**Hand-over note: dense pallet rack in a food cold store**

The customer wants forklift trucks out of his deep-lane racking. He needs a four-way pallet rack shuttle: a low battery vehicle that runs along the aisle, changes direction at a storage channel, drives in under the pallets and brings one out. Lifts carry it between levels, and it takes orders by Wi-Fi.

- Load: 1,500 kg on 800 or 1,000 x 1,200 mm pallets, the 1,200 side across the channel.
- Pallets stand 155 mm above the channel's wheel ledges. Keep 10 mm clear when passing under them, and lift them at least 10 mm off.
- Channel: 933 mm between rail webs, ledges 70 mm wide.
- Aisle: two running faces, centred 954 mm apart, 8 mm below the ledges. Each has a guide edge from 521 to 529 mm off the aisle's middle, flush with the ledges. At crossings the ledges are cut away from 432 to 521 and from 529 to 565 mm.
- The lift platform allows 1,300 mm length and 400 kg empty.
- With a full pallet: 1.2 m/s and 0.5 m/s² in the channel, 1.0 m/s and 1.0 m/s² in the aisle, which all shuttles share.
- Picking up, and changing direction: 3 s each.
- -25 to 40 °C, and 10 hours' work on a charge.
- With a dead battery it must set its pallet down and drive out on outside power, from whichever end we reach.
- Emergency stop and lockable isolator.
- 300 a year, at a works cost under 16,000 euros.

We cut, fold, weld and turn steel, and buy our drives. There is no foundry. Pieces over 300 mm don't fit the deburring tumbler, and a welded frame can come out 1 mm off.

**Design reasoning**

## What the rack dictates

I measure x along the aisle, y along the channel and z up from the aisle rail. I allow 330 kg for the shuttle, so a loaded one weighs 1,830 kg, or 18.0 kN. The 400 kg limit leaves room for a steel frame.

Passing under a pallet and lifting it fix the height. The grip strips lie 141.5 mm above the ledges with the deck down. A 26 mm stroke brings them to 167.5. That leaves 115 mm between floor and deck for battery, drives and two lifting mechanisms.

## Crossing the aisle without falling in

At a crossing the ledge is missing from 432 to 565 mm, apart from the guide edge. With four wheels, each would drop 8 mm onto the aisle rail and have to climb out under load. I use eight, in pairs 158.75 mm apart. The gaps span 133 mm, so only one axle is ever unsupported.

If an outer axle hangs free, the inner one at that end takes about 0.56 of the load: 0.56 x 18.0 / 2 = 5.0 kN a wheel. The tread's middle overhangs the outer of two 6206 bearings by 29 mm, and the bearings are 40 mm apart. The outer one sees 5.0 x 69/40 = 8.6 kN, against a static rating of about 11 kN. That is for a centred, steady load: an off-centre pallet, braking and the rubber tread's own load limit have yet to be worked out.

## The main choices

| Question | Taken | Rejected, and why |
|---|---|---|
| Which wheels move at changeover | Four aisle wheels on two carriers | Eight channel wheels: their shafts, chain and motor would have to move too |
| Raising deck and carriers | Cranks turning half a turn | Hydraulics: oil thickens at -25 °C and can drip on food. Screw jacks: eight right-angle gearboxes, and no natural end to the stroke |
| Channel drive | One motor, a chain to the second shaft | A motor for each shaft: another servo, drive and brake against the cost aim |
| Aisle drive | A motor in each carrier | One shaft through the body: its axis would rise from z = 55 to 85, through cross shafts that fill 60 to 90 |
| Frame | Welded laser-cut plates | A casting: no foundry, and patterns to pay off over 300 a year |

## Two lifts from one set of parts

The deck rests on four 13 mm cranks, the carriers on four of 15 mm. Track rollers on the cranks run in level slots. Both ends of a stroke are dead centres, so the load cannot turn the motor back. A chain couples each pair of camshafts. The cams never make a full turn, so each chain has a turnbuckle in both runs.

The changeover's rollers are loaded most. If one carries half as much again as its quarter of 18.0 kN, it sees 6.8 kN. Its 12 mm pin bends to 6,800 x 7.5 / 169 = 302 MPa, where the steel yields at about 750. The plain shank sits 9 mm deep in the crank, so the thread behind it only clamps.

The changeover gains from the rack. The ledges lie 8 mm above the aisle face, so the aisle wheels take the load only 4.5 mm before the end of their stroke. The cranks' lever is then 10.7 mm instead of 15.

## What each axis needs and gets

Rolling drag is taken as 2 % of the weight, 359 N.

| Axis | Needed, full pallet | Rated / peak |
|---|---|---|
| Channel, 11.4:1 | (359 + 915) N x 0.0625 m = 80 N m; 22 to keep rolling | 34 / 100 N m |
| Aisle, each of two, 14.7:1 | (359 + 1,830) N x 0.055 m / 2 = 60 N m; 10 to keep rolling | 25 / 75 N m |
| Deck lift, 200:1 | 15.2 kN of pallet and deck x 13 mm = 198 N m | 304 / 490 N m |
| Changeover, 191:1 | 18.0 kN x 10.7 mm = 193 N m, plus friction | 290 / 468 N m |

All five are bought 48 V servo gearmotors with spring brakes. Lift and changeover share one type, and also blocks, bearings, rollers, rods and bushes.

The aisle wheels are 110 mm in diameter. Raised 30 mm, their tops reach z = 140 under a housing whose inside is at 144. Treads 80 mm wide pass the 89 mm gap in the ledges. The driven wheels sit at opposite corners, so one gains the load that the other loses. Idler gears set each motor clear of the changeover's chain and gear.

With the carriers down, the idlers hang 17 mm below the housings' edge, where a finger could reach them. A folded guard of 2 mm sheet, screwed under each carrier, closes off the gears and rises with them. It clears the ledges by 4 mm.

## Steering by the rails

Six 70 mm rollers guide the shuttle in the channel, 928 mm over their outsides. In the aisle, four small rollers hang outside the guide edges with 2 mm of play. A reader in the floor looks at position tags, which have to be added to the aisle rail (the customer has yet to agree), so the shuttle centres itself before it lowers them.

## A frame that may be a millimetre out

Two side plates, two cross members and two end walls form the frame. Every bearing block stands on a shim picked from 0.5 to 3 mm, nominally 1.5. That absorbs the welding error and sets the cam gears' backlash and the chain centres. Seats for rods and bushes are cut after welding.

| Pieces | Material | Process and what it asks |
|---|---|---|
| Side plates, walls, carrier plates, beam flanges | S355, 8 to 15 mm | Laser; flat outlines, threads and seats finished after welding |
| Floor pan, deck | S235, 4 mm | Laser; the deck is folded |
| Housings, corner covers, gear guards | DC01, 2 and 3 mm | Laser and fold |
| Beam webs | Wear steel, 450 HB | Laser; roller tracks milled after welding |
| Bearing blocks, motor plates | S355, 15 mm | Laser, then bored |
| Axles, camshafts, cranks | 42CrMo4 | Turned and ground |
| Cartridges, hubs, spacers | C45 | Turned |
| Gears | 16MnCr5 | Hobbed, case hardened |
| Treads | Rubber | Bonded to the hubs in a mould |
| Cable duct, chain guides | Acetal | Sawn or milled |

Small plates are tumbled. Floor pan, side plates, walls, carrier plates, deck beams and trays are too long, so they are chamfered on the gantry. The deck, housing and gear guard blanks are brushed by hand before folding.

## Power, cables and a dead shuttle

The battery is lithium iron phosphate, 48 V and 60 Ah, with heating mats so that it can charge in the cold. An inductive receiver looks down through the floor. When the shuttle brakes, a chopper and resistor can take 56²/1.5 = 2.1 kW, even if the battery refuses it.

One hybrid cable serves each motor. Those to the carriers have a free bow for the 30 mm stroke. Five cables cross under the chains in a duct and rise on a stay.

A socket at each end accepts an outside pack. A changeover contactor takes the battery off before it connects that pack, ahead of the lockable isolator.

In a channel the rails cover the stop button on the shuttle's side. Each end therefore has one too, in the corner opposite the socket and 16.5 mm behind the housing's face. All three are wired in series.

## Building and servicing

The frame is welded and coated, then the floor goes on. The rear cross shaft comes next, followed by the changeover shafts and the lift shafts. Trays, front cross shaft, chains and battery follow. The deck beams, carriers, sensors, covers and deck close it up.

To change an aisle wheel, the shuttle stands in a channel. With the housing, the gear guard, the gear (if driven) and four screws off, wheel and bearing boss slip off a 3 mm spigot and drop out between the rails.

## Check against the brief

| Target | Verdict |
|---|---|
| 1,500 kg | Drives met; strength of frame and deck to be tested, and the channel wheels' load with an off-centre pallet and braking to be worked out |
| Both pallet sizes | 1,000 mm: met, 890 of it lies on the deck. 800 mm: open, as the deck stands out 45 mm at each end and would lift a closer neighbour. Either the deck is shortened or the customer accepts wider gaps; his answer isn't in yet |
| 10 mm under, 10 mm off | Under: met, 13.5 mm. Off: 12.5 mm before treads and deck sag; with a full pallet to be tested |
| Channel rails | Met: 928 mm in 933, wheels within the ledges |
| Aisle rails and crossings | Met, if the customer agrees to the position tags: treads 954 mm apart, three axles always bearing |
| 1,300 mm length | Met: 1,167 mm over the end sensors |
| 400 kg | Met by estimate: 330 kg |
| Channel 1.2 m/s, 0.5 m/s² | Speed and torque met: 1.5 m/s, 80 of 100 N m; grip to be tested where a driven axle crosses a gap |
| Aisle 1.0 m/s, 1.0 m/s² | Speed and torque met: 1.17 m/s, 60 of 75 N m; grip to be tested. Stopping for other shuttles: to be tested, with two 4 m obstacle sensors on each side and 0.5 m of braking |
| 3 s each | Met: 2 s at 90°/s plus one ramp's time, so ramps of up to 1 s fit |
| -25 to 40 °C | To be tested; electrical units are rated to -30 °C. A food-grade lubricant for chains and gears at -25 °C must still be chosen |
| 10 hours | To be tested: 2.9 kWh allows 290 W on average |
| Driving out on outside power | To be tested; a socket at each end |
| Wi-Fi, stop, isolator | Stop: met, with a button on one side and one at each end. Isolator: met in the aisle, missed in a channel, where the rails cover it; each end must get a lockable isolator too before release. Wi-Fi: fitted; reception deep in a channel to be tested |
| 300 a year | Not shown: no piece needs a foundry, but the welding and machining hours for six a week have to be worked out |
| 16,000 euros | Not costed, which must be done before release; the single channel motor, shared lift parts and flat plates serve it |

These weak spots remain:
- Full aisle acceleration needs 2.2 kN from two wheels that carry about 9 kN, a friction of 0.24. Frost may not give that. If the grip test confirms it, the other two aisle wheels must be driven as well, which lowers the need to 2.2 / 18.0 = 0.12. Whether frost leaves that much must then be tested again. Where two more motors fit beside the changeover's chain and gear has yet to be worked out.
- In the channel, a driven axle over a gap leaves the other about 0.30 of the load, 5.4 kN. Full acceleration then needs 1.27 / 5.4 = 0.24 there too. If it slips, the outer axles must be driven as well.
- On a level floor without raised ledges, the changeover works near the cranks' full lever. It then needs about 280 of its 290 N m.
- With the covers on, a finger can still reach parts of the changeover. It has no guards of its own, so nobody may reach in before the isolator is locked. Before release, fixed guards must close it off except where the aisle wheels pass through; there the rule about the isolator stays. Their shape has yet to be worked out: a plain plate must lie below the aisle motors, under z = 25, and once the carriers rise at least 17 mm is open above it.
- In a channel nobody can reach the isolator, so no aisle wheel may be changed there until each end has one. Where a 150 A switch, 56 mm square, fits at each end beside the aisle wheels, and how its 16 mm² leads get there, has yet to be worked out.

The model doesn't have these changes yet: it still lacks the lockable isolator at each end, the changeover's fixed guards, and drives for the other two aisle wheels and the outer channel axles.

design.py (build123d, millimetres) builds the pieces and their assembly, and ends with product, the parts list, where each made piece names the folder of its shop programs. Its other words: bodies: what moves as one, the first standing still; joins: how the copies of a body hold; joints: a tree, each at 0 in the pose drawn; loops: pins that close a linkage; couples: gears, screws, belts and cables; rolls: how it runs on the floor; cables: drawn only; order: each copy with the way it comes from, and how far; show: about six seconds of the product at work; along: threaded on before the wire is fixed; carries: the load of its use; yearly: how many are made in a year; spec: the ratings, loads, sizes and flows of such a product; drives: what moves each axis; tools: tool points with their payload. Part 1 of 5:

FILE: design.py
"""Four-way pallet rack shuttle for 1,500 kg. x runs along the aisle, y along the storage channel; the front is -y."""

import functools
import math
from collections import namedtuple

from build123d import *


SIDES = ENDS = (-1, 1)
CORNERS = [(sx, sy) for sy in ENDS for sx in SIDES]

# Screws: pitch, clearance hole, socket head's diameter, key
METRIC = {3: (0.5, 3.4, 5.5, 2.5), 4: (0.7, 4.5, 7, 3), 5: (0.8, 5.5, 8.5, 4), 6: (1, 6.6, 10, 5), 8: (1.25, 9, 13, 6), 12: (1.75, 13.5, 18, 10)}
SUNK_HEAD = 2.24  # ISO 10642 head, in diameters
FINE_PITCH, EXTRA_FINE = 1.5, 1
KEYS = {20: (6, 6, 3.5, 2.8), 25: (8, 7, 4, 3.3), 30: (8, 7, 4, 3.3), 32: (10, 8, 5, 3.3)}  # DIN 6885 by shaft: width, height, depth in shaft and hub
KEY_L, GEAR_KEY_L, AISLE_KEY_L, SPROCKET_KEY_L, CAM_GEAR_KEY_L, KEY_PLAY = 22, 32, 28, 36, 22, 0.04
AXLE_BEARING, SHAFT_BEARING, CRANK_BEARING = (30, 62, 16, 40), (30, 55, 13, 38), (40, 62, 12, 46)  # 6206, 6006, 6908: bore, outside, width, inner ring
AISLE_BEARING, IDLER_BEARING = (25, 52, 15, 33), (25, 47, 12, 32)  # 6205, 6005
SPIGOT_PLAY, TENON_PLAY, HUB_PLAY, SEAT_TIGHT, BORE_TIGHT = 0.04, 0.3, 0.02, 0.015, 0.02  # bearing seats are m5 on shafts and N7 in housings
EDGE_BREAK = 0.3  # of the cut edges that a hand meets, before coating

# Frame
BASE_Z, FLOOR_T, FLOOR_HALF_L = 26, 4, 426
APRON, TONGUE_X, TONGUE_Y = (173, 471), (-166, -74, -52), 515  # the pan runs on under the changeover shafts, their sprockets and the rear one's gear
SIDE_X, SIDE_T, SIDE_HALF_L, SIDE_TOP, SIDE_STEP = 398, 10, 453, 136, (436, 122)
INNER_X = SIDE_X - SIDE_T
WALL_T, WALL_TOP, WALL_STEPS = 8, 140, ((295, 131), (365.5, 112))
BRIDGE, BRIDGE_L, SHORT_BRIDGE_L, BRIDGE_X = (8, 12), 170, 63, -125  # bars that double the walls' edges at their windows: height and depth
RIB_X, RIB_SLOT, RIB_CABLE_Y = (-206, 228), (17, 39), 372  # ribs that keep the end walls from twisting under the changeover's blocks
CORNER_BLOCK, CORNER_BLOCK_Z = (50, 30), 61  # takes the aisle wheels' moment from nose plate to side plate
NOSE_X, NOSE_CHAMFER, NOSE_RAKE = 345, 4, 30
FRONT_Y, REAR_Y, COVER_TOP = 584, 567, 146
FLOOR_SCREW_X, FLOOR_SCREW_HOLE, FLOOR_TAP = (-305, -110, 60, 232, 305), 4.8, 10
MOUSE_HOLE, FLOOR_LANE_X, TOP_LANE, CHARGE_LANE_X, POWER_LANE_X, POWER_LANE_W = (18, 14), 360, (355, 119), 100, 261, 36  # cable ways
GROMMET_HOLE, SMALL_GROMMET_HOLE, GROMMET_BORE, GROMMET_Z, MOTOR_LANE_X, AISLE_LANE_X, SENSOR_LANE_X = 18, 13, 9.4, 120, 195, 124, -284
LAMP_LANE, ACCESS_D = (552, 131), 12  # hole in the front nose plates, and holes for a driver

# Channel wheels and their drive
AXLE_Z, DRIVEN_Y, IDLER_Y = 75, 218.75, 377.5  # the driven axles lie 34.5 chain pitches apart, less 0.65 of slack
WHEEL_D, WHEEL_W, WHEEL_X, TREAD_EDGE = 125, 40, 404, 3
HUB_D, HUB_RIM_D, HUB_DISH_D, HUB_DISH = 100, 88, 82, 7
CAP_D, CAP_T, CAP_THREAD, CAP_STUD, CAP_SOCKET, CAP_RELIEF = 42, 7, 12, 18, 5, (9.4, 3)
SHAFT_D, COLLAR_D, COLLAR_T, STUB_L = 30, 38, 5, 35
CARTRIDGE_D, CARTRIDGE_L, CARTRIDGE_FLANGE, CARTRIDGE_PCD = 70, 56, (98, 5), 82
CARTRIDGE_X = SIDE_X + CARTRIDGE_FLANGE[1] - CARTRIDGE_L
AXLE_L = WHEEL_X + WHEEL_W - HUB_DISH - 1 - CARTRIDGE_X
WHEEL_KEY_AT = 73  # from the axle's collar
COUPLING_D, COUPLING_L = 46, 70
CROSS_HALF_L = CARTRIDGE_X - COLLAR_T - STUB_L - 0.5
CROSS_KEY_X = CARTRIDGE_X - COLLAR_T - COUPLING_L + STUB_L / 2

# Spur gears, module 2.5
MODULE, PRESSURE_ANGLE, BACKLASH = 2.5, 20, 0.2
GEAR_Z, PINION_Z, GEAR_W, GEAR_HUB_L, GEAR_HUB_D, PINION_HUB_D, GEAR_X = 36, 19, 22, 12, 50, 36, -54  # of the channel drive
GEAR_KEY_X = GEAR_X - (GEAR_W + GEAR_HUB_L) / 2
CAM_GEAR_Z, LIFT_PINION_Z, CHANGE_PINION_Z, CAM_GEAR_W, CAM_GEAR_X, CAM_PINION_HUB = 42, 21, 22, 25, -59, (45, 22)
CAM_GEAR_BORE, SHRINK_FIT, CAM_COLLAR_D = 32, 0.04, 37  # shrunk on, a cam gear passes 570 N m before its key bears
MESH, LIFT_MESH, CHANGE_MESH = (MODULE * teeth / 2 for teeth in (GEAR_Z + PINION_Z, CAM_GEAR_Z + LIFT_PINION_Z, CAM_GEAR_Z + CHANGE_PINION_Z))
GEAR_ROOM = 2  # beside a gear in its window

# Camshafts, bearing blocks and gearmotors
# Each pair of camshafts lies a whole number of chain pitches apart, 47 and 48 less 0.4 of slack, so that its cranks are in phase.
# Every block stands on a shim, picked from 0.5 to 3 thick, which takes up what welding leaves: it sets the gears' backlash, the chains' centres and the line of each shaft's bearings.
CAM_Z, LIFT_Y, LIFT_THROW, CHANGE_THROW = 84, 298.25, 13, 15  # 26 mm deck stroke
MOTOR_Y = LIFT_Y + LIFT_MESH
CHANGE_Y = MOTOR_Y + CHANGE_MESH
BLOCK_T, BLOCK_REACH, BLOCK_WALL, BLOCK_HALF, BLOCK_SCREW, TENON = 15, 35.75, 7, 44, 35, (6.5, 30)
BLOCK_SHIM, SHIM_SPINE, FOOT_TAP, SEAT_LEAD_IN = 1.5, 3, 14, 0.4
BLOCK_FOOT = BLOCK_REACH - BLOCK_SHIM
CROSS_Y, END_Y = LIFT_Y - BLOCK_REACH - WALL_T / 2, CHANGE_Y - BLOCK_REACH - WALL_T / 2
BAY, NOSE_ROOT = (CROSS_Y + WALL_T / 2, END_Y - WALL_T / 2), END_Y + WALL_T / 2
MIDDLE_BLOCK_X, MOTOR_PLATE_X, CHANNEL_PLATE_X, PINION_PLATE_SLOT = -95.5, -47.5, -35.5, 41
MOTOR_FACE_X, CHANNEL_FACE_X = MOTOR_PLATE_X + BLOCK_T / 2, CHANNEL_PLATE_X + BLOCK_T / 2
PINION_PLATE_X = CAM_GEAR_X - CAM_GEAR_W - CAM_PINION_HUB[1] - BLOCK_T / 2
MOTOR_FOOT, MOTOR_NOSE = BAY[1] - MOTOR_Y, 44
MOTOR_PILOT, MOTOR_PCD, GEARBOX_D, GEARBOX_WINDOW = 50, 70, 90, (119, 60)  # size 90 planetary gearboxes; those of the cams nest in the end walls
Gearmotor = namedtuple("Gearmotor", "gearbox adapter square motor shaft key")  # lengths, the servo's frame size, the output's diameter and key
CAM_MOTOR, CHANNEL_MOTOR = Gearmotor(100, 15, 60, 145, 25, 45), Gearmotor(70, 25, 80, 185, 20, GEAR_KEY_L)
CAM_OUTPUT_L = CAM_MOTOR.key + 5
LIFT_CRANK_X, CHANGE_CRANK_X, CRANK_HUB_L, CRANK_D, CRANK_L, CRANK_TIGHT, PIN_AT, PIN = 315, 144, 30, 50, 52, 0.02, 9, (8, 40)
FOLLOWER_D, FOLLOWER_W, FOLLOWER_BORE, FOLLOWER_SIDE_D, FOLLOWER_PLAY, FOLLOWER_ACCESS = 32, 15, 12, 23, 0.1, 34  # track roller NATR12
ROLLER_PIN_HEAD, ROLLER_PIN_STUD, ROLLER_PIN_THREAD, ROLLER_PIN_RELIEF, ROLLER_PIN_SOCKET = (22, 3), 18, 10, (8.4, 1.5), 6  # tightened to 30 N m
ROLLER_PIN_PILOT = 9
LIFT_BLOCK_X, CHANGE_BLOCK_X = (x + CRANK_HUB_L - BLOCK_T / 2 for x in (LIFT_CRANK_X, CHANGE_CRANK_X))
LIFT_SENSOR_X, CHANGE_SENSOR_X, CAM_SENSOR_D, TARGET = (244, 262), -186, 8, (8, 3)

# Chains ISO 606 08B-1, 08B-2 and 12B-1: pitch, roller, width inside and over the pins, height of a plate, offsets of the strands; their sprockets' teeth, outside, tooth width, length and hub;
# a turnbuckle's length in pitches, thread and hexagon. The cams turn half a turn only, so their chains have one in each run: drawn to 1.5 kN, neither run goes slack under load.
Chain = namedtuple("Chain", "pitch roller inner over plate rows teeth outside tooth length hub buckle", defaults=(None,))
CHANNEL_CHAIN = Chain(12.7, 8.51, 7.75, 17, 11.8, (0,), 18, 78, 7.2, 24, 50)  # 1.1 kN of 17.8
LIFT_CHAIN = Chain(12.7, 8.51, 7.75, 31, 11.8, (-6.96, 6.96), 18, 78, 7.2, 40, 52, (9, 8, 13))  # 2.7 kN of 31.1
CHANGE_CHAIN = Chain(19.05, 12.07, 11.68, 22.7, 16.1, (0,), 12, 81.5, 11.1, 40, 52, (7, 10, 16))  # 2.9 kN of 28.9
CHANNEL_CHAIN_X, LIFT_CHAIN_X, CHANGE_CHAIN_X, CHAIN_WINDOWS = -232, -178.5, -138, (28, 41, 33)  # the windows pass a connecting link on either side
# The travel chain reverses, so its shoe is clamped, not sprung. Its lift takes up a new chain's 1.3 of slack, and its travel 11 more; then the cranked link comes out.
SHOE, SHOE_CROWN, SHOE_LIFT, SHOE_TRAVEL, SHOE_BACK, SHOE_SCREW = (22, 60, 18), 6, 17, 35, (8, 32), (18, 6)
SHOE_BRACKET, SHOE_BRACKET_T, SHOE_BRACKET_SCREW, SHOE_WASHER = (28, 76), 4, 20, (6.4, 12, 1.6)  # foot and height
SLIDE_H, SLIDE_Y, SLIDE_SCREW_Y = 12.5, 190, 40  # two slides carry the changeover chain's lower run if it works slack
CHAIN_GUIDE, CHAIN_GUIDE_R, CHAIN_GUIDE_SCREW = (14, 55, 25), 6, (6.5, 15)  # a block on each cross member keeps both its runs 3.5 off the windows' edges and the cross shaft

# Guides of the deck and the carriers
ROD_D, ROD_L, ROD_THREAD, ROD_STUD, ROD_SOCKET, ROD_RELIEF, ROD_PILOT = 20, 104, 12, 12, 8, (9.7, 2.5), 3
ROD_PLAY = 0.1  # the seats of rods and bushes are cut after welding, on the gantry or through a jig, to 0.05 of their spacing
BUSH_D, BUSH_L, BUSH_PRESS, BUSH_LEAD_IN, GUIDE_L = 23, 20, 0.05, 0.5, 64  # two wrapped bushes ISO 3547 with a PTFE lining to a seat
WIPER_D, WIPER_W, WIPER_LIP = 26, 4, 19.6  # one at each mouth, on the hard-chromed rod
GUIDE_BLOCK, GUIDE_REACH, GUIDE_Z, DECK_ROD_X = (35, 45), 27.5, 62, 320
DECK_ROD_Y = BAY[1] - GUIDE_REACH
LUG_T, LUG_R, LOWER_LUG_TOP, CARRIER_ROD = 8, 17.5, 36, (194, 508)

# Deck
DECK_W, DECK_L, DECK_T, DECK_TOP, DECK_SINK, DECK_RAMP, DECK_LIP, SCALLOP_R = 880, 890, 4, 153, 8, (250, 280), 27, 65.5
DECK_SCREW_X, DECK_SCREW_Y, DECK_SCREW_HOLE, DECK_END_W = 320, (258, 293, 328), 7.6, 52
STRIP_W, STRIP_L, STRIP_T, STRIP_X, STRIP_R = 70, 874, 1, 395, 2
FLANGE_X, FLANGE_T, BEAM_HALF_L, WEB_T, WEB_H, WEB_GAP = (305, 386), ROD_STUD + ROD_PILOT, 410, 15, 17, 1.5
FLANGE_Z = DECK_TOP - DECK_T - FLANGE_T
WEB_X = LIFT_CRANK_X + CRANK_L + WEB_GAP + WEB_T / 2
YOKE_Y, YOKE_STRAP = (266, 339), 10

# Aisle wheels and their carriers. One wheel of each is driven, at opposite corners, so that one gains the load that the other loses.
# The aisle rail runs at z = 0 under the treads. Its guide edge, from y = 521 to 529, is 8 high: flush with the channel wheels' track, so that they climb nothing and the floor pan clears it by 9.5.
# That track is open from y = 432 to 521 and from 529 to 565, for treads and guide rollers. Together that is less than the 159 between a pair's axles, so three axles always bear.
AISLE_D, AISLE_W, AISLE_HUB_D, AISLE_X, AISLE_SHAFT = 110, 80, 90, 272, 25  # a tread bears 7.5 kN; it carries 4.5, and 6.4 when braking with the pallet 50 off centre
AISLE_Z = AISLE_D / 2
AISLE_WHEEL_Y, AISLE_NOSE, AISLE_WEB, SPINDLE_COLLAR = 431, 6, 30, (38, 2)  # the hub's nose stands before the tread
HUB_PRESS, PULLER_PCD, PULLER_TAP = 0.05, 52, 14  # the hub is pressed on with 150 MPa, of which the wheel's moment takes 65 at most; two M8 draw it off
CARRIER_Y, CARRIER_T, CARRIER_WINDOW, CARRIER_WINDOW_X = 536, 10, (110, 45), 90
CARRIER_EDGE = [(296, 14), (310, 22), (310, 43), (330, 43), (330, 96), (318, 108)]
BOSS_D, BOSS_FLANGE, BOSS_PCD, BOSS_BEARINGS = 60, (82, 8), 71, 56  # the tread's middle lies between the two bearings
# A wheel is changed with the shuttle standing in a channel: with the housing, the gear guard, the gear and the boss's screws off, wheel and boss slip off their spigot and drop out between the rails.
BOSS_SPIGOT, DROPOUT_W, PAN_NOTCH_W = 3, 26, 44  # the slot passes a drive spindle, and the pan's notches the wheels' washers
WASHER_D, WASHER_T, SHIM_T, SPINDLE_TAP = 38, 5, 1, 13
BOSS_Y = AISLE_WHEEL_Y + AISLE_WEB + SPINDLE_COLLAR[1] + SHIM_T
BOSS_L = CARRIER_Y + BOSS_SPIGOT - BOSS_Y
AISLE_GEAR_Z, IDLER_Z, AISLE_PINION_Z, AISLE_GEAR_W, AISLE_GEAR_HUB_D, AISLE_PINION_HUB = 28, 35, 19, 12, 40, (PINION_HUB_D, 9)
AISLE_GEAR_Y, IDLER_RISE, IDLER_COUNTS = CARRIER_Y + CARRIER_T + SHIM_T + AISLE_GEAR_W, 7, (2, 1)  # front and rear: each motor lies clear of the changeover's chain and gear
IDLER_THREAD, IDLER_STUD, IDLER_RELIEF, IDLER_HEAD, IDLER_SOCKET = 16, 9.5, (13.7, 2.5), (31, 2), 8
AISLE_PILOT, AISLE_BOLTS, AISLE_MOTOR_SHAFT, AISLE_MOTOR_KEY_L, AISLE_SQUARE, AISLE_GEARBOX_T, AISLE_MOTOR_L, AISLE_PLUG = 54, 48, 20, 18, 60, 55, 145, (4, 50)  # the pilot's hole passes the pinion
FORK_W, FORK_T, FORK_TIP, FORK_NECK = 35, 15, 436, 485
GUARD_HALF_L, GUARD_LIP, GUARD_GAP, GUARD_NOTCH, GUARD_SCREW_X = 335, 30, 2, (36, 36, 6), (-220, 0, 220)  # under each carrier's gears, up to the housing, and notched round the guide rollers
AISLE_ROLLER_AT, ROLLER_TAB_Z, ROLLER_TAB_W = (320, 546), (16, 43), 20  # the guide rollers hang beside the rail and bear on its edge from outside, with 2 of play
AISLE_ROLLER_D, AISLE_ROLLER_CORE_D, AISLE_ROLLER_STUD = 30, 18, (12, 12, 25)  # stud-type track roller KR30: its stud's diameter, plain length and whole length

# Channel guide rollers
ROLLER_D, ROLLER_W, ROLLER_X, ROLLER_Y, ROLLER_Z, ROLLER_CORE = 70, 20, 429, 480, 61.5, (20, 21)
UPPER_PLATE, LOWER_PLATE, CORNER_NECK_Y, MID_ROOT = (29, 5), (20, 10), 499, 80  # radius and thickness
ROLLER_SHIM = 0.5  # picked to fill the gap that welding leaves
UPPER_PLATE_Z, LOWER_PLATE_Z = ROLLER_Z + (ROLLER_CORE[1] + UPPER_PLATE[1]) / 2 + ROLLER_SHIM, ROLLER_Z - (ROLLER_CORE[1] + LOWER_PLATE[1]) / 2
EYE_AT, EYE_D, EYE_T, EYE_WEB, EYE_SCREWS = (16, 40), 22, 4, 20, ((-17, 20), (-17, -20))

# Covers
HOUSING_T, HOUSING_HALF_W, HOUSING_INNER_Y, HOUSING_BOTTOM, HOUSING_BAY = 2, 344, 449, 33, 5
HOUSING_SLOT_X, HOUSING_SLOT_W, HOUSING_SCREW = 274, 7, (140, 470)
FACE_HALF_W, FACE_CUTOUT, FACE_RETURN = 395, (382, 117), 15
HATCH, HATCH_AT, REAR_HATCH_AT, HATCH_RIM, HATCH_RIM_T, HATCH_GAP, HATCH_R = (135, 53), (-114.5, -540.5), (97.5, 520), 6, 2, 0.5, 4
LAMP, LAMP_AT, LAMP_PROUD, LAMP_SCREW = (39, 36), (-148, 115), 4, (15, 90)
COVER_T, COVER_X, COVER_Y, COVER_EDGE_Z, COVER_LOBE, COVER_R = 3, 399, 455, 80, (500, 513, 62), 8
COVER_TOP_X, COVER_SCREW_Y, COVER_SCREW_Z, COVER_SMALL_SCREW, COVER_SCREW_HOLE, COVER_SMALL_HOLE = 365, (473, 507), 97, (548, 73), 7, 4.8
BRACKET_T, BRACKET_W, BRACKET_BOTTOM = 5, 56, 86
TAB_T, TAB_Z, TAB_HEAD = 10, WALL_TOP - BRIDGE[0], 24

# Sensors and fittings on the outside
RAIL_SENSOR_AT, RAIL_THREAD, RAIL_NOSE_D, RAIL_SENSOR_L, RAIL_PROUD = (363, 103), 18, 26, 66, 8
SENSOR_PLATE_T, SENSOR_PLATE_Z, SENSOR_PLATE_TAP, LOCK_NUT_T = 8, (65, 122), 9, 4
PALLET_THREAD, PALLET_TIP, PALLET_TAIL, PALLET_BACK, PALLET_Z = 12, 6, 78, 13, 133.5  # they lie across, behind the housings' slots
PALLET_LOOKS = (35, 70)  # degrees from upright: one finds a pallet's edge overhead, one the stored pallet ahead
LOAD_SENSOR_AT = (92, 449.5, 125)  # two more look straight up between deck and housing
RED_SENSOR, RED_SENSOR_AT, RED_SCREWS, RED_BUTTON = (42, 42, 17), (407, 479), ((-12, -12), (-30, 10)), (5, 2)
# The code reader looks through the floor pan at tags on the aisle rail's inner side, 45 clear of the aisle treads and 140 of the channel wheels.
# A tag gives x and y, so the shuttle also centres itself on it, to 1 mm, before it lowers its guide rollers.
READER, READER_AT, READER_WINDOW, READER_HOLE = (42, 42, 30), (-256, -385), 14, 20
ANTENNA_AT, ANTENNA_BASE, ANTENNA_D, ANTENNA_H, ANTENNA_SCREW = (-70, 68), (60, 76, 6), 48, 40, 25
SIDE_SENSOR_Y, SIDE_SENSOR_Z, SIDE_FLANGE, SIDE_ARM, SIDE_HEAD, SIDE_SCREW = (84, 128), 68, (26, 36, 8), (16, 27), (22, 23, 12), 13
SIDE_TAIL_T, SIDE_TAIL_SCREWS, SIDE_TAIL_TAP, SIDE_CABLE_OFF, SIDE_CABLE_HOLE, SIDE_RADII = 3, (20, 29), 7, 22, 7, (3, 2)
RACK_SENSOR_AT, RACK_SENSOR, RACK_SLOT, RACK_SCREW = (30, 98), (8, 24, 8), (18, 8), 8  # it bridges the slot that its lead goes through
STOP_AT, SOCKET_AT, PANEL_THREAD, PANEL_HOLE, PANEL_NUT = (108, 104), (153, 102), 22, 22.3, (27, 3)  # IEC 60947-5-1 panel hole
SIDE_HOLES, SIDE_HOLE_D = ((63, 106), (-127, 106)), 14
RESET_AT, SWITCH_AT, SWITCH, SWITCH_BOSS, SWITCH_SCREW, SWITCH_STUD = (52, 104), (112, 92), (56, 56, 22), (36, 14), 21, (9, 6)  # on the far side
RESCUE_AT, RESCUE_PLATE = (365, 532, 41), (40, 30, 5)  # a socket at each end
END_STOP_BACK = 35  # from a housing's face to the plate of the stop button in the corner opposite the socket

# Electrics
BATTERY, BATTERY_AT, BATTERY_PORT_Z = (392, 300, 112), (74, -50), (33, 46, 68)  # 13.2 litres for 2.9 kWh
BATTERY_FOOT, BATTERY_SCREW_X = (22, 16, 6), 150  # four pockets, each with a foot whose screw ends flush with the pan
DUCT, DUCT_AT, DUCT_GROOVE, DUCT_SCREW, DUCT_POCKET_D = (120, 50, 10), (-184, 114), (26, 7), (27, 19), 8  # takes five cables along the floor, under all three chains
STAY_X, STAY_W, STAY_H, STAY_T, STAY_FOOT, STAY_SCREW, TIE_Z = -102, 24, 68, 4, 24, (17, 6), (55, 85)  # holds them where they rise, beyond the chains
EAR, EAR_W, EAR_T = 12, 16, 4  # of the units that are screwed to the floor pan
CHOPPER, CHOPPER_AT, RESISTOR, RESISTOR_AT = (94, 41, 26), (170, -227), (110, 50, 22), (267, -340)  # the pan is the resistor's heat sink
RESCUE_CONTACTOR, RESCUE_CONTACTOR_AT = (64, 56, 60), (267, 365)
RECEIVER, RECEIVER_AT, RECEIVER_RIM = (200, 110, 15), (110, -345), 12
TRAY_T, TRAY_L, DRIVE_TRAY_X, CONTROL_TRAY_X, TRAY_W = 6, 372, 332, -305, 112
TRAY_Z, TRAY_SCREWS, TRAY_NOTCH = BASE_Z + TRAY_T, (20, 180), 10
UNIT_L, UNIT_FOOT, UNIT_FOOT_T, PORT_H = 88, 10, 4.5, 6
UNIT_SCREW_X = (UNIT_L + UNIT_FOOT) / 2
DRIVE_Y, CONTACTOR_Y, FUSE_Y, HUB_Y = (-156, -116, -76, -36, 4), 46, 100, 150
RADIO_Y, CONTROLLER_Y, CONTROL_HUB_Y, BOARD_Y, RELAY_Y, CONVERTER_Y, HEATER_Y = -158, -108, -52, 14, 86, 135, 164
# Bought units on the trays: width, height, and their sockets as (x, y, diameter)
DRIVE = (34, 58, [(-38, 0, 14), (-4, -8, 8), (-4, 8, 8)])
CONTACTOR = (40, 58, [(-30, 10, 8), (-8, 6, 8)])
FUSE_BLOCK = (36, 30, [(4, 3, 10), (-12, 9, 10), (-34, -2, 8), (14, -11, 9), (26, 11, 9)])
HUB = (32, 22, [(x, y, 8) for y in (-8, 8) for x in range(-36, 37, 12)])
RADIO = (26, 24, [(-30, 0, 8), (30, 0, 8)])
CONTROLLER = (64, 30, [(30, -22, 8), (36, 0, 8), (-30, 22, 8), (0, 22, 8), (21, 22, 8), (36, 22, 8)])
RELAY = (44, 24, [(-34, 0, 8), (-10, -14, 8), (20, -6, 8), (20, 8, 8), (34, -14, 8), (-34, -14, 8), (-34, 14, 8)])
CONVERTER = (36, 28, [(-24, 0, 8), (20, 0, 8)])
HEATER = (20, 26, [(-36, 0, 8)])
BUSBAR_X, BUSBAR_W, BUSBAR_T, BUSBAR_END, POST_H, BUSBAR_COVER_T = (12, 28), 12, 3, 9, 2, 1.2
BOARD, BOARD_SCREWS, STANDOFF_L, STANDOFF_D = (100, 84, 1.6), (90, 74), 14, 4.2
BOARD_Z = BASE_Z + STANDOFF_L
BOARD_PLUGS = {"supply": (6, 32), "heater": (-26, 32), "relay": (32, 32), "control": (0, -32), "lamp": (-26, -32)}

BOTTOM, TOP = (Align.CENTER, Align.CENTER, Align.MIN), (Align.CENTER, Align.CENTER, Align.MAX)


# ---------------------------------------------------------------- features that many pieces share

def polar(d, count, start=0.0):
    """Points on a bolt circle."""
    return [(d / 2 * math.cos(a), d / 2 * math.sin(a)) for a in (math.radians(start + 360 * k / count) for k in range(count))]


def around(centres, offsets):
    return [(x + u, y + v) for x, y in centres for u, v in offsets]


def both(points):
    """A symmetric outline from its +x half."""
    return [*points, *((-x, y) for x, y in reversed(points))]


def clear(d):
    return METRIC[d][1]


def holes(d, points):
    with Locations(*points):
        Circle(d / 2, mode=Mode.SUBTRACT)


def windows(width, height, points, r=0):
    with Locations(*points):
        RectangleRounded(width, height, r, mode=Mode.SUBTRACT) if r else Rectangle(width, height, mode=Mode.SUBTRACT)


def round_off(sketch, points, r):
    fillet([sketch.vertices().sort_by_distance((*p, 0))[0] for p in points], r)


def drilled(d, depth, face, points):
    with Locations(face), Locations(*points):
        Cylinder(d / 2, depth, align=TOP, mode=Mode.SUBTRACT)


def tapped(d, depth, face, points, pitch=None):
    """Blind threads; the drill goes two pitches deeper."""
    pitch = pitch or METRIC[d][0]
    drilled(d, depth, face, points)
    drilled(d - pitch, depth + 2 * pitch, face, points)


def countersunk(d, depth, face, points, hole=None):
    with Locations(face), Locations(*points):
        CounterSinkHole((hole or clear(d)) / 2, SUNK_HEAD * d / 2, depth, 90)


def underside_of(t):
    """The lower face of a plate that is centred on XY."""
    return Plane((0, 0, -t / 2), x_dir=(1, 0, 0), z_dir=(0, 0, -1))


def hex_socket(across, depth, face):
    with BuildSketch(face) as socket:
        RegularPolygon(across / 2, 6, major_radius=False)
    extrude(socket.sketch, -depth, mode=Mode.SUBTRACT)


def key_seats(d, seats):
    """Pockets for round-ended keys in the +X side of a shaft; seats: (middle, length)."""
    width, _, depth, _ = KEYS[d]
    with BuildSketch(Plane.YZ.offset(d / 2 - depth)) as slots:
        for middle, length in seats:
            with Locations((0, middle)):
                SlotOverall(length + KEY_PLAY, width, rotation=90)
    extrude(slots.sketch, depth, mode=Mode.SUBTRACT)


def keyway(d, length):
    """Through the +X side of a bore that starts at z = 0."""
    width, _, _, depth = KEYS[d]
    Box(d / 2 + depth, width + KEY_PLAY, length, align=(Align.MIN, Align.CENTER, Align.MIN), mode=Mode.SUBTRACT)


def target(side, d, z):
    """A drilled dimple in the +Y or -Y side of a round piece, for a cam sensor."""
    with Locations(Plane((0, side * d / 2, z), z_dir=(0, side, 0))):
        Cylinder(TARGET[0] / 2, TARGET[1], align=TOP, mode=Mode.SUBTRACT)
        with Locations((0, 0, -TARGET[1])):
            Cone(0, TARGET[0] / 2, 0.3 * TARGET[0], align=TOP, mode=Mode.SUBTRACT)


def under(d, z):
    """The -X side of a hub of that diameter, where its set screw goes."""
    return Plane((-d / 2, 0, z), x_dir=(0, 0, 1), z_dir=(-1, 0, 0))


def corners_of(profile):
    """(radius, z) corners of a turned profile given as (diameter, z) or (diameter, z, chamfer)."""
    points, out = [Vector(p[0] / 2, p[1]) for p in profile], []
    for k, p in enumerate(profile):
        ways = [(points[n] - points[k]).normalized() * p[2] for n in (k - 1, (k + 1) % len(points))] if len(p) > 2 else [Vector()]
        out += [((points[k] + w).X, (points[k] + w).Y) for w in ways]
    return out


def turned(profile, mode=Mode.ADD):
    with BuildSketch(Plane.XZ) as half:
        Polygon(*corners_of(profile), align=None)
    revolve(half.sketch, Axis.Z, mode=mode)


def sleeve(bore, d, length, edge=0.5):
    return [(bore, 0, edge), (d, 0, edge), (d, length, edge), (bore, length, edge)]


def folded(line, t, plane):
    """Section of a sheet bent at an inside radius t. line is one of its faces; the metal lies to the right of it."""
    points = [Vector(*p) for p in line]
    ways = [(b - a).normalized() for a, b in zip(points, points[1:])]
    rights = [Vector(w.Y, -w.X) for w in ways]
    other = [p + (a + b) * (t / (1 + a.dot(b))) for p, a, b in zip(points, rights[:1] + rights, rights + rights[-1:])]
    with BuildSketch(plane) as section:
        Polygon(*line, *((p.X, p.Y) for p in reversed(other)), align=None)
        for k in range(1, len(line) - 1):
            outside = ways[k - 1].cross(ways[k]).Z < 0
            round_off(section, [line[k]], 2 * t if outside else t)
            round_off(section, [(other[k].X, other[k].Y)], t if outside else 2 * t)
    return section.sketch


def break_edges(sheet, t, relief_z=None):
    """Outline and windows of a folded sheet, on both faces; its blank is brushed before bending."""
    panels = sheet.faces().filter_by(GeomType.PLANE).filter_by(lambda f: 2 * f.area / f.outer_wire().length > t)
    chamfer([edge for edge in panels.edges() if not edge.is_closed and round(edge.center().Z, 2) != relief_z], EDGE_BREAK)  # screw holes and a corner relief's floor are drawn square


def spur_teeth(count, plane):
    """Involute teeth as a hob leaves them, the first on +X."""
    pitch_r, angle = MODULE * count / 2, math.radians(PRESSURE_ANGLE)
    base, tip, root = pitch_r * math.cos(angle), pitch_r + MODULE, pitch_r - 1.25 * MODULE
    involute = lambda a: math.tan(a) - a
    half = lambda r: (math.pi * MODULE / 2 - BACKLASH) / (2 * pitch_r) + involute(angle) - involute(math.acos(min(base / r, 1)))
    spot = lambda r, a: (r * math.cos(a), r * math.sin(a))
    foot, step = root + 0.3 * MODULE, 2 * math.pi / count
    radii = [foot + (tip - foot) * k / 4 for k in range(5)]
    heel = half(foot) + 0.25 * MODULE / root
    with BuildSketch(plane) as teeth:
        with BuildLine():
            for a in (k * step for k in range(count)):
                for s in (-1, 1):
                    Spline(spot(root, a + s * heel), *(spot(r, a + s * half(r)) for r in radii))
                ThreePointArc(spot(tip, a - half(tip)), spot(tip, a), spot(tip, a + half(tip)))
                ThreePointArc(spot(root, a + heel), spot(root, a + step / 2), spot(root, a + step - heel))
        make_face()
    return teeth.sketch


# ---------------------------------------------------------------- frame: a weldment of laser-cut plates

WHEEL_YS = (-DRIVEN_Y, DRIVEN_Y, -IDLER_Y, IDLER_Y)
CARTRIDGE_BOLTS = polar(CARTRIDGE_PCD, 4, 45)
SIDE_SENSOR_BOLTS = [(y, SIDE_SENSOR_Z + s * SIDE_SCREW) for y in SIDE_SENSOR_Y for s in SIDES]
ANTENNA_BOLTS = [(ANTENNA_AT[0] + s * ANTENNA_SCREW, ANTENNA_AT[1]) for s in SIDES]
SIDE_CABLE_Z, RACK_BOLTS = SIDE_SENSOR_Z + 6, [(0, s * RACK_SCREW) for s in SIDES]
SIDE_CABLE_HOLES = [(y - SIDE_CABLE_OFF, SIDE_CABLE_Z) for y in SIDE_SENSOR_Y]


FAR_SENSOR_BOLTS, FAR_CABLE_HOLES = ([(-y, z) for y, z in points] for points in (SIDE_SENSOR_BOLTS, SIDE_CABLE_HOLES))
SWITCH_BOLTS = [(s * SWITCH_SCREW, s * SWITCH_SCREW) for s in SIDES]


def side_plate(*fittings, slot=None):
    """fittings: a diameter and its places; slot: where the rack sensor sits."""
    step_y, step_z = SIDE_STEP
    with BuildPart() as plate:
        with BuildSketch():
            Polygon(*both([(SIDE_HALF_L, BASE_Z), (SIDE_HALF_L, step_z), (step_y, step_z), (step_y, SIDE_TOP)]), align=None)
            holes(CARTRIDGE_D, [(y, AXLE_Z) for y in WHEEL_YS])
            holes(6, around([(y, AXLE_Z) for y in WHEEL_YS], CARTRIDGE_BOLTS))
            holes(FOLLOWER_ACCESS, [(s * LIFT_Y, CAM_Z - LIFT_THROW) for s in ENDS])
            windows(ROLLER_D - 20, ROLLER_CORE[1], [(0, ROLLER_Z)], 3)
            for d, points in fittings:
                holes(d, points)
            if slot:
                with Locations(slot):
                    SlotOverall(*RACK_SLOT, mode=Mode.SUBTRACT)
        extrude(amount=SIDE_T / 2, both=True)
    return plate.part


def make_side_plate():
    return side_plate((PANEL_HOLE, [RESET_AT]), (SWITCH_BOSS[0] + 1, [SWITCH_AT]), (4, FAR_SENSOR_BOLTS + around([SWITCH_AT], SWITCH_BOLTS)), (SIDE_CABLE_HOLE, FAR_CABLE_HOLES))


def make_antenna_side_plate():
    return side_plate((PANEL_HOLE, [STOP_AT, SOCKET_AT]), (SIDE_HOLE_D, [*SIDE_HOLES, ANTENNA_AT]), (4, SIDE_SENSOR_BOLTS + ANTENNA_BOLTS), (3, around([RACK_SENSOR_AT], RACK_BOLTS)),
                      (SIDE_CABLE_HOLE, SIDE_CABLE_HOLES), slot=RACK_SENSOR_AT)


FOOT_BOLTS, LOAD_LANE = [(0, -BLOCK_SCREW), (0, BLOCK_SCREW)], LOAD_SENSOR_AT[::2]
LOOP_Z, WIDE_LOOP_Z, RUN_H = (CAM_Z - 44, CAM_Z + 44), (CAM_Z - 47, CAM_Z + 47), 23  # room for a gear or chain round a camshaft, and for one run of the 12B chain
CAM_GEAR_SPAN = (CAM_GEAR_X - CAM_GEAR_W - GEAR_ROOM, CAM_GEAR_X + GEAR_ROOM)
CHANNEL_SPAN, LIFT_SPAN, CHANGE_SPAN = ((x - width / 2, x + width / 2) for x, width in zip((CHANNEL_CHAIN_X, LIFT_CHAIN_X, CHANGE_CHAIN_X), CHAIN_WINDOWS))
CHANNEL_ACCESS = (CHANNEL_PLATE_X, AXLE_Z - BLOCK_SCREW)
CHAIN_GUIDE_BOLTS = around([(CHANGE_CHAIN_X, CAM_Z)], both([CHAIN_GUIDE_SCREW]))
TENON_Z = tuple(CAM_Z + s * (TENON[1] + TENON_PLAY) / 2 for s in SIDES)


def wall(seats, openings, slots, mouse_holes, *drills):
    """A plate across the frame. seats: where tenons go in; openings: spans in x and z for gears and chains; slots: spans in x that join tenons' seats to an opening; mouse holes: x and width; drills: a diameter and its places."""
    (x1, z1), (x2, z2) = WALL_STEPS
    with BuildPart() as plate:
        with BuildSketch() as outline:
            Polygon(*both([(INNER_X, BASE_Z), (INNER_X, z2), (x2, z2), (x2, z1), (x1, z1), (x1, WALL_TOP)]), align=None)
            round_off(outline, [(s * x2, z2) for s in SIDES], 4)
            windows(BLOCK_T + TENON_PLAY, TENON[1] + TENON_PLAY, seats)
            holes(clear(8), around([*seats, (PINION_PLATE_X, CAM_Z)], FOOT_BOLTS))
            for ((left, right), (bottom, top)), r in [*((spans, 4) for spans in openings), *(((span, TENON_Z), 0) for span in slots)]:
                windows(right - left, top - bottom, [((left + right) / 2, (bottom + top) / 2)], r)
            for d, points in [(SMALL_GROMMET_HOLE, both([TOP_LANE])), *drills]:
                holes(d, points)
            for x, width in [*both([(FLOOR_LANE_X, MOUSE_HOLE[0])]), *mouse_holes]:
                windows(width, 2 * MOUSE_HOLE[1], [(x, BASE_Z)], 6)
        extrude(amount=WALL_T / 2, both=True)
        tapped(4, FLOOR_TAP, Plane.XZ.offset(-BASE_Z), [(x, 0) for x in FLOOR_SCREW_X])
    return plate.part


def make_cross_member():
    """The changeover's blocks are screwed on through its two access holes, the lift chain's window and the middle block's screw holes."""
    low, high = WIDE_LOOP_Z
    return wall([(-LIFT_BLOCK_X, CAM_Z), (LIFT_BLOCK_X, CAM_Z), (MIDDLE_BLOCK_X, CAM_Z), (CHANNEL_PLATE_X, AXLE_Z)],
                [((CAM_GEAR_SPAN[0], GEAR_X + GEAR_ROOM), LOOP_Z), (LIFT_SPAN, LOOP_Z), (CHANNEL_SPAN, (AXLE_Z - 28, AXLE_Z + 28)), (CHANGE_SPAN, (low - 2, low + RUN_H)), (CHANGE_SPAN, (high - RUN_H, high))],
                [(MIDDLE_BLOCK_X, CAM_GEAR_X)], [(CHARGE_LANE_X, MOUSE_HOLE[0]), (POWER_LANE_X, POWER_LANE_W)], (4, CHAIN_GUIDE_BOLTS),
                (GROMMET_HOLE, [(x, GROMMET_Z) for x in (MOTOR_LANE_X, AISLE_LANE_X)]), (SMALL_GROMMET_HOLE, [(SENSOR_LANE_X, GROMMET_Z), LOAD_LANE]),
                (CAM_SENSOR_D, [(x, CAM_Z) for x in LIFT_SENSOR_X]), (ACCESS_D, around([(CHANGE_BLOCK_X, CAM_Z)], FOOT_BOLTS)))


def end_wall(openings, slots, *drills):
    (length, height), start = GEARBOX_WINDOW, MOTOR_FACE_X - 1
    return wall([(x, CAM_Z) for x in (-CHANGE_BLOCK_X, CHANGE_BLOCK_X, MIDDLE_BLOCK_X, MOTOR_PLATE_X)], [(CHANGE_SPAN, WIDE_LOOP_Z), ((start, start + length), (CAM_Z - height / 2, CAM_Z + height / 2)), *openings],
                slots, [], (GROMMET_HOLE, [(AISLE_LANE_X, GROMMET_Z)]), (CAM_SENSOR_D, [(CHANGE_SENSOR_X, CAM_Z)]), (PALLET_THREAD, [LOAD_LANE]), *drills)


def make_front_end_wall():
    return end_wall([], [])


def make_rear_end_wall():
    return end_wall([(CAM_GEAR_SPAN, LOOP_Z)], [(MIDDLE_BLOCK_X, MOTOR_PLATE_X)], (ACCESS_D, [CHANNEL_ACCESS]))


def sawn_bar(width, t, length):
    with BuildPart() as bar:
        with BuildSketch():
            Rectangle(width, t)
        extrude(amount=length / 2, both=True)
    return bar.part


def make_wall_bridge():
    return sawn_bar(*BRIDGE, BRIDGE_L)


def make_short_bridge():
    return sawn_bar(*BRIDGE, SHORT_BRIDGE_L)


def make_corner_block():
    return sawn_bar(*CORNER_BLOCK, INNER_X - NOSE_X)


def make_wall_rib():
    """The lift camshaft drops into its slot."""
    (near, far), top = BAY, WALL_TOP - BRIDGE[0]
    slot = [(LIFT_Y + RIB_SLOT[1], CAM_Z - RIB_SLOT[0]), (LIFT_Y - RIB_SLOT[0], CAM_Z - RIB_SLOT[0])]
    with BuildPart() as rib:
        with BuildSketch() as outline:
            Polygon((near, BASE_Z), (far, BASE_Z), (far, top), (slot[0][0], top), *slot, (slot[1][0], top), (near, top), align=None)
            round_off(outline, slot, 12)
            holes(SMALL_GROMMET_HOLE, [(RIB_CABLE_Y, CAM_Z)])
        extrude(amount=WALL_T / 2, both=True)
    return rib.part


def nose_plate(face_y, cable_hole):
    tip, top = face_y - HOUSING_T - 1, COVER_TOP - HOUSING_T
    with BuildPart() as plate:
        with BuildSketch():
            Polygon((NOSE_ROOT, BASE_Z), (tip - NOSE_RAKE, BASE_Z), (tip, HOUSING_BOTTOM), (tip, top - NOSE_CHAMFER), (tip - NOSE_CHAMFER, top), (HOUSING_INNER_Y, top), (NOSE_ROOT, WALL_STEPS[0][1]), align=None)
            holes(PALLET_THREAD, [(face_y - PALLET_BACK, PALLET_Z)])
            if cable_hole:
                holes(SMALL_GROMMET_HOLE, [LAMP_LANE])
        extrude(amount=WALL_T / 2, both=True)
    return plate.part


def make_front_nose_plate():
    return nose_plate(FRONT_Y, True)


def make_rear_nose_plate():
    return nose_plate(REAR_Y, False)


def corner_roller_plate(r, t, hole, sensor_screws):
    inner, low, high = NOSE_X - ROLLER_X, SIDE_HALF_L - ROLLER_Y, CORNER_NECK_Y - ROLLER_Y
    with BuildPart() as plate:
        with BuildSketch():
            Circle(r)
            Polygon((inner, low), (COVER_X - ROLLER_X, low), (0, -r), (0, r), (COVER_X + 3 - ROLLER_X, high), (inner, high), align=None)
            holes(hole, [(0, 0)])
            if sensor_screws:
                holes(4, sensor_screws)
        extrude(amount=t / 2, both=True)
    return plate.part


def make_upper_corner_plate():
    return corner_roller_plate(*UPPER_PLATE, clear(8), [])


def make_lower_corner_plate():
    return corner_roller_plate(*LOWER_PLATE, 8, RED_SCREWS)


def mid_roller_plate(r, t, hole, eye_screws):
    root = SIDE_X - ROLLER_X
    slant = math.atan2(MID_ROOT / 2, root) - math.acos(r / math.hypot(root, MID_ROOT / 2))
    x, y = r * math.cos(slant), r * math.sin(slant)
    with BuildPart() as plate:
        with BuildSketch():
            with BuildLine():
                Polyline((x, y), (root, MID_ROOT / 2), (root, -MID_ROOT / 2), (x, -y))
                ThreePointArc((x, -y), (r, 0), (x, y))
            make_face()
            holes(hole, [(0, 0)])
            if eye_screws:
                holes(8, eye_screws)
        extrude(amount=t / 2, both=True)
    return plate.part


def make_upper_mid_plate():
    return mid_roller_plate(*UPPER_PLATE, clear(8), [])


def make_lower_mid_plate():
    return mid_roller_plate(*LOWER_PLATE, 8, EYE_SCREWS)


def make_tow_eye():
    x, y1 = EYE_SCREWS[0]
    with BuildPart() as eye:
        with BuildSketch():
            SlotCenterPoint((x, 0), (x, y1), EYE_WEB)
            SlotCenterPoint(((x + EYE_AT[0]) / 2, (y1 + EYE_AT[1]) / 2), EYE_AT, EYE_WEB)
            with Locations(EYE_AT):
                Circle(EYE_D / 2)
            holes(EYE_D - 10, [EYE_AT])
            holes(clear(8), EYE_SCREWS)
        extrude(amount=EYE_T / 2, both=True)
    return eye.part


COVER_SCREW_MID = sum(COVER_SCREW_Y) / 2

def make_corner_bracket():
    x, z = COVER_X - COVER_T, COVER_TOP - COVER_T
    offsets = [y - COVER_SCREW_MID for y in COVER_SCREW_Y]
    with BuildPart() as bracket:
        extrude(folded([(NOSE_X - x, 0), (0, 0), (0, BRACKET_BOTTOM - z)], BRACKET_T, Plane.XZ), BRACKET_W / 2, both=True)
        drilled(5, BRACKET_T, Plane.XY, [(COVER_TOP_X - x, y) for y in offsets])
        drilled(5, BRACKET_T, Plane.YZ, [(y, COVER_SCREW_Z - z) for y in offsets])
    return bracket.part


def make_sensor_plate():
    edge, (low, high) = COVER_X - COVER_T, SENSOR_PLATE_Z
    with BuildPart() as plate:
        with BuildSketch():
            Polygon((NOSE_X, low), (edge, low), (edge, high), (NOSE_X, high), align=None)
            holes(RAIL_THREAD, [RAIL_SENSOR_AT])
        extrude(amount=SENSOR_PLATE_T / 2, both=True)
        tapped(4, SENSOR_PLATE_TAP, Plane.YZ.offset(edge), [(COVER_SMALL_SCREW[1], 0)])
    return plate.part


def make_socket_plate():
    width, height, t = RESCUE_PLATE
    with BuildPart() as plate:
        with BuildSketch():
            Rectangle(width, height)
            holes(PANEL_HOLE, [(0, 0)])
        extrude(amount=t / 2, both=True)
    return plate.part


def make_housing_tab():
    y, top, root = HOUSING_SCREW[1], COVER_TOP - HOUSING_T, NOSE_ROOT + BRIDGE[1]
    with BuildPart() as tab:
        with BuildSketch():
            Polygon((root, TAB_Z), (y + TAB_HEAD / 2, TAB_Z), (y + TAB_HEAD / 2, top), (y - TAB_HEAD / 2, top), (HOUSING_INNER_Y, WALL_TOP), (root, WALL_TOP), align=None)
        extrude(amount=TAB_T / 2, both=True)
        drilled(5, top - TAB_Z, Plane.ZX.offset(top), [(0, y)])
    return tab.part


def rod_lug(hole, t):
    with BuildPart() as lug:
        with BuildSketch():
            Circle(LUG_R)
            Rectangle(CARRIER_ROD[1] - NOSE_ROOT, 2 * LUG_R, align=(Align.MIN, Align.CENTER))
            holes(hole, [(0, 0)])
        extrude(amount=t / 2, both=True)
    return lug.part


def make_upper_lug():
    return rod_lug(ROD_D, LUG_T)


def make_lower_lug():
    return rod_lug(ROD_THREAD, ROD_STUD)


def bush_seat(bottom):
    """For two bushes, with a wiper's seat at each mouth."""
    mouth = [(0, 0), (WIPER_D, 0), (WIPER_D, WIPER_W), (BUSH_D + 2 * BUSH_LEAD_IN, WIPER_W), (BUSH_D, WIPER_W + BUSH_LEAD_IN)]
    turned([(d, bottom + z) for d, z in mouth] + [(d, bottom + GUIDE_L - z) for d, z in reversed(mouth)], Mode.SUBTRACT)


def make_guide_block():
    with BuildPart() as block:
        with BuildSketch():
            with Locations((0, GUIDE_REACH)):
                Rectangle(*GUIDE_BLOCK, align=(Align.CENTER, Align.MAX))
        extrude(amount=GUIDE_L)
        bush_seat(0)
    return block.part


def ears(unit):
    """The screws of a unit on the floor pan."""
    return both([((unit[0] + EAR) / 2, 0)])


FLOOR_SCREWS = [(x, s * y) for y in (CROSS_Y, END_Y) for s in ENDS for x in FLOOR_SCREW_X]
FLOOR_UNDERSIDE = underside_of(FLOOR_T)
TRAY_BOLTS = [(sx * TRAY_SCREWS[0], sy * TRAY_SCREWS[1]) for sx, sy in CORNERS]
BATTERY_BOLTS = [(sx * BATTERY_SCREW_X, sy * (BATTERY[1] - BATTERY_FOOT[1]) / 2) for sx, sy in CORNERS]
RECEIVER_BOLTS = [(sx * (RECEIVER[0] + RECEIVER_RIM) / 2, sy * (RECEIVER[1] / 2 - RECEIVER_RIM)) for sx, sy in CORNERS]
SLIDE_SPOTS, SLIDE_BOLTS = [(CHANGE_CHAIN_X, s * SLIDE_Y) for s in ENDS], [(0, s * SLIDE_SCREW_Y) for s in ENDS]
SHOE_BRACKET_X, SHOE_BRACKET_BOLTS = CHANNEL_CHAIN_X + SHOE[0] / 2 + SHOE_BACK[0], [(SHOE_BRACKET_SCREW, s * SHOE_SCREW[0]) for s in ENDS]
DUCT_BOLTS = [(sx * DUCT_SCREW[0], sy * DUCT_SCREW[1]) for sx, sy in CORNERS]
STAY_AT, STAY_BOLTS = (STAY_X, DUCT_AT[1]), [(STAY_SCREW[0], s * STAY_SCREW[1]) for s in ENDS]
EAR_BOLTS = [*around([READER_AT], ears(READER)), *around([CHOPPER_AT], ears(CHOPPER)),
             *((x, y + u) for unit, (x, y) in ((RESISTOR, RESISTOR_AT), (RESCUE_CONTACTOR, RESCUE_CONTACTOR_AT)) for u, _ in ears(unit))]
PAN_BOLTS = [*around([RECEIVER_AT], RECEIVER_BOLTS), *around(SLIDE_SPOTS, SLIDE_BOLTS), *around([(SHOE_BRACKET_X, 0)], SHOE_BRACKET_BOLTS), *EAR_BOLTS,
             *around([DUCT_AT], DUCT_BOLTS), *around([STAY_AT], STAY_BOLTS)]
PAN_TAPS = around([(DRIVE_TRAY_X, 0), (CONTROL_TRAY_X, 0)], TRAY_BOLTS) + PAN_BOLTS


def make_floor_pan():
    with BuildPart() as pan:
        with BuildSketch():
            RectangleRounded(2 * SIDE_X - 4, 2 * FLOOR_HALF_L, 4)
            RectangleRounded(2 * APRON[0], 2 * APRON[1], 4)
            for sy, right in zip(ENDS, TONGUE_X[1:]):
                with Locations(((TONGUE_X[0] + right) / 2, sy * TONGUE_Y / 2)):
                    RectangleRounded(right - TONGUE_X[0], TONGUE_Y, 6)
            windows(RECEIVER[0] + 1, RECEIVER[1] + 1, [RECEIVER_AT], 4)
            windows(2 * (CARRIER_ROD[0] - APRON[0]), 2 * (APRON[1] - END_Y), [(sx * CARRIER_ROD[0], sy * APRON[1]) for sx, sy in CORNERS], 3)  # round the lower lugs
            windows(PAN_NOTCH_W, 2 * (FLOOR_HALF_L - END_Y), [(sx * AISLE_X, sy * FLOOR_HALF_L) for sx, sy in CORNERS], 3)
            holes(READER_HOLE, [READER_AT])
            holes(4, PAN_TAPS)
            holes(5, around([BATTERY_AT], BATTERY_BOLTS))
        extrude(amount=FLOOR_T / 2, both=True)
        countersunk(4, FLOOR_T, FLOOR_UNDERSIDE, FLOOR_SCREWS, hole=FLOOR_SCREW_HOLE)
    return pan.part


# ---------------------------------------------------------------- channel wheels and drive

def seat_profile(bearing, first, last, length):
    """The inside of a housing with two bearing seats and a shoulder between, from the far end back to z = 0."""
    d, shoulder, width = bearing[1] - BORE_TIGHT, bearing[1] - 5, bearing[2]
    return [(d, length, 0.5), (d, last - width), (shoulder, last - width), (shoulder, first + width), (d, first + width), (d, 0, 0.5)]


CARTRIDGE = [(CARTRIDGE_D - SPIGOT_PLAY, 0, 1), (CARTRIDGE_D - SPIGOT_PLAY, CARTRIDGE_L - CARTRIDGE_FLANGE[1]), (CARTRIDGE_FLANGE[0], CARTRIDGE_L - CARTRIDGE_FLANGE[1], 0.5),
             (CARTRIDGE_FLANGE[0], CARTRIDGE_L, 0.5), *seat_profile(AXLE_BEARING, 0, CARTRIDGE_L, CARTRIDGE_L)]
AXLE_SPACER = sleeve(SHAFT_D + 0.5, COLLAR_D, CARTRIDGE_L - 2 * AXLE_BEARING[2])
SEAT_D, SLIDE_D = SHAFT_D + SEAT_TIGHT, SHAFT_D - HUB_PLAY
IDLER_AXLE = [(0, -COLLAR_T), (COLLAR_D, -COLLAR_T, 1), (COLLAR_D, 0), (SEAT_D, 0), (SEAT_D, CARTRIDGE_L), (SLIDE_D, CARTRIDGE_L), (SLIDE_D, AXLE_L, 1), (0, AXLE_L)]
DRIVE_AXLE = [(0, -COLLAR_T - STUB_L), (SLIDE_D, -COLLAR_T - STUB_L, 1), (SLIDE_D, -COLLAR_T), (COLLAR_D, -COLLAR_T), *IDLER_AXLE[2:]]
STUB_KEY_AT = -COLLAR_T - STUB_L / 2
HUB_L = WHEEL_W + 1
WHEEL_HUB = [(SHAFT_D, 0, 0.5), (AXLE_BEARING[3], 0), (AXLE_BEARING[3], 1), (HUB_D, 1), (HUB_D, HUB_L), (HUB_RIM_D, HUB_L), (HUB_DISH_D, HUB_L - HUB_DISH), (SHAFT_D, HUB_L - HUB_DISH, 0.5)]
AXLE_CAP = [(0, -CAP_STUD), (CAP_THREAD, -CAP_STUD, 1.2), (CAP_THREAD, -CAP_RELIEF[1]), (CAP_RELIEF[0], -CAP_RELIEF[1]), (CAP_RELIEF[0], 0), (CAP_D, 0), (CAP_D, CAP_T, 1), (0, CAP_T)]


def raised_seat(x):
    """Where a long shaft runs in the bearing block at x."""
    return [(SLIDE_D, x - BLOCK_T / 2), (SEAT_D, x - BLOCK_T / 2), (SEAT_D, x + BLOCK_T / 2), (SLIDE_D, x + BLOCK_T / 2)]


CROSS_SHAFT = [(0, -CROSS_HALF_L), (SLIDE_D, -CROSS_HALF_L, 1), *raised_seat(CHANNEL_PLATE_X), (SLIDE_D, CROSS_HALF_L, 1), (0, CROSS_HALF_L)]
COUPLING = sleeve(SHAFT_D, COUPLING_D, COUPLING_L, 1)


def tooth_side(chain):
    """From a chain's middle to its sprocket's flat side."""
    return chain.rows[-1] + chain.tooth / 2


def hub_middle(chain):
    return chain.length / 2 - tooth_side(chain)


CROSS_SEATS = [(-CROSS_KEY_X, KEY_L), (CROSS_KEY_X, KEY_L), (CHANNEL_CHAIN_X - hub_middle(CHANNEL_CHAIN), KEY_L), (GEAR_KEY_X, GEAR_KEY_L)]


def make_cartridge():
    with BuildPart() as cartridge:
        turned(CARTRIDGE)
        countersunk(6, CARTRIDGE_FLANGE[1], Plane.XY.offset(CARTRIDGE_L), CARTRIDGE_BOLTS)
    return cartridge.part


def plain_turned(profile):
    with BuildPart() as piece:
        turned(profile)
    return piece.part


def make_axle_spacer():
    return plain_turned(AXLE_SPACER)


def axle(profile, seats):
    with BuildPart() as shaft:
        turned(profile)
        tapped(CAP_THREAD, CAP_STUD + 2, Plane.XY.offset(AXLE_L), [(0, 0)])
        key_seats(SHAFT_D, [(at, KEY_L) for at in seats])
    return shaft.part


def make_idler_axle():
    return axle(IDLER_AXLE, [WHEEL_KEY_AT])


def make_drive_axle():
    return axle(DRIVE_AXLE, [WHEEL_KEY_AT, STUB_KEY_AT])


def make_wheel_hub():
    with BuildPart() as hub:
        turned(WHEEL_HUB)
        keyway(SHAFT_D, HUB_L)
    return hub.part


def tread(bore, d, width):
    with BuildPart() as ring:
        with BuildSketch():
            Circle(d / 2)
            holes(bore, [(0, 0)])
        extrude(amount=width / 2, both=True)
        fillet(ring.edges().filter_by(GeomType.CIRCLE).group_by(SortBy.RADIUS)[-1], TREAD_EDGE)
    return ring.part


def make_wheel_tread():
    return tread(HUB_D, WHEEL_D, WHEEL_W)


def make_axle_cap():
    with BuildPart() as cap:
        turned(AXLE_CAP)
        hex_socket(CAP_SOCKET, CAP_SOCKET, Plane.XY.offset(CAP_T))
        drilled(CAP_SOCKET, CAP_SOCKET + 2, Plane.XY.offset(CAP_T), [(0, 0)])
    return cap.part


def make_cross_shaft():
    with BuildPart() as shaft:
        turned(CROSS_SHAFT)
        key_seats(SHAFT_D, CROSS_SEATS)
    return shaft.part


def make_coupling():
    with BuildPart() as coupling:
        turned(COUPLING)
        keyway(SHAFT_D, COUPLING_L)
        drilled(6, COUPLING_D / 2, under(COUPLING_D, STUB_L / 2), [(0, 0)])
    return coupling.part


# ---------------------------------------------------------------- gears, blocks and motor plates

# teeth: count; key: the shaft's nominal size; hub: its diameters and where each ends; screw: where its set screw is; recess: diameter and depth, for a washer
Gear = namedtuple("Gear", "teeth width bore key hub screw recess", defaults=(None, (), None, None))
# Every pinion slides onto its keyed shaft by hand and is locked by a set screw, so no fitting force goes through a gearbox.
HUB_MID, CAM_HUB_END = GEAR_W + GEAR_HUB_L / 2, CAM_GEAR_W + CAM_PINION_HUB[1]
CHANNEL_GEAR = Gear(GEAR_Z, GEAR_W, SHAFT_D, SHAFT_D, [(GEAR_HUB_D, GEAR_W + GEAR_HUB_L)], HUB_MID)
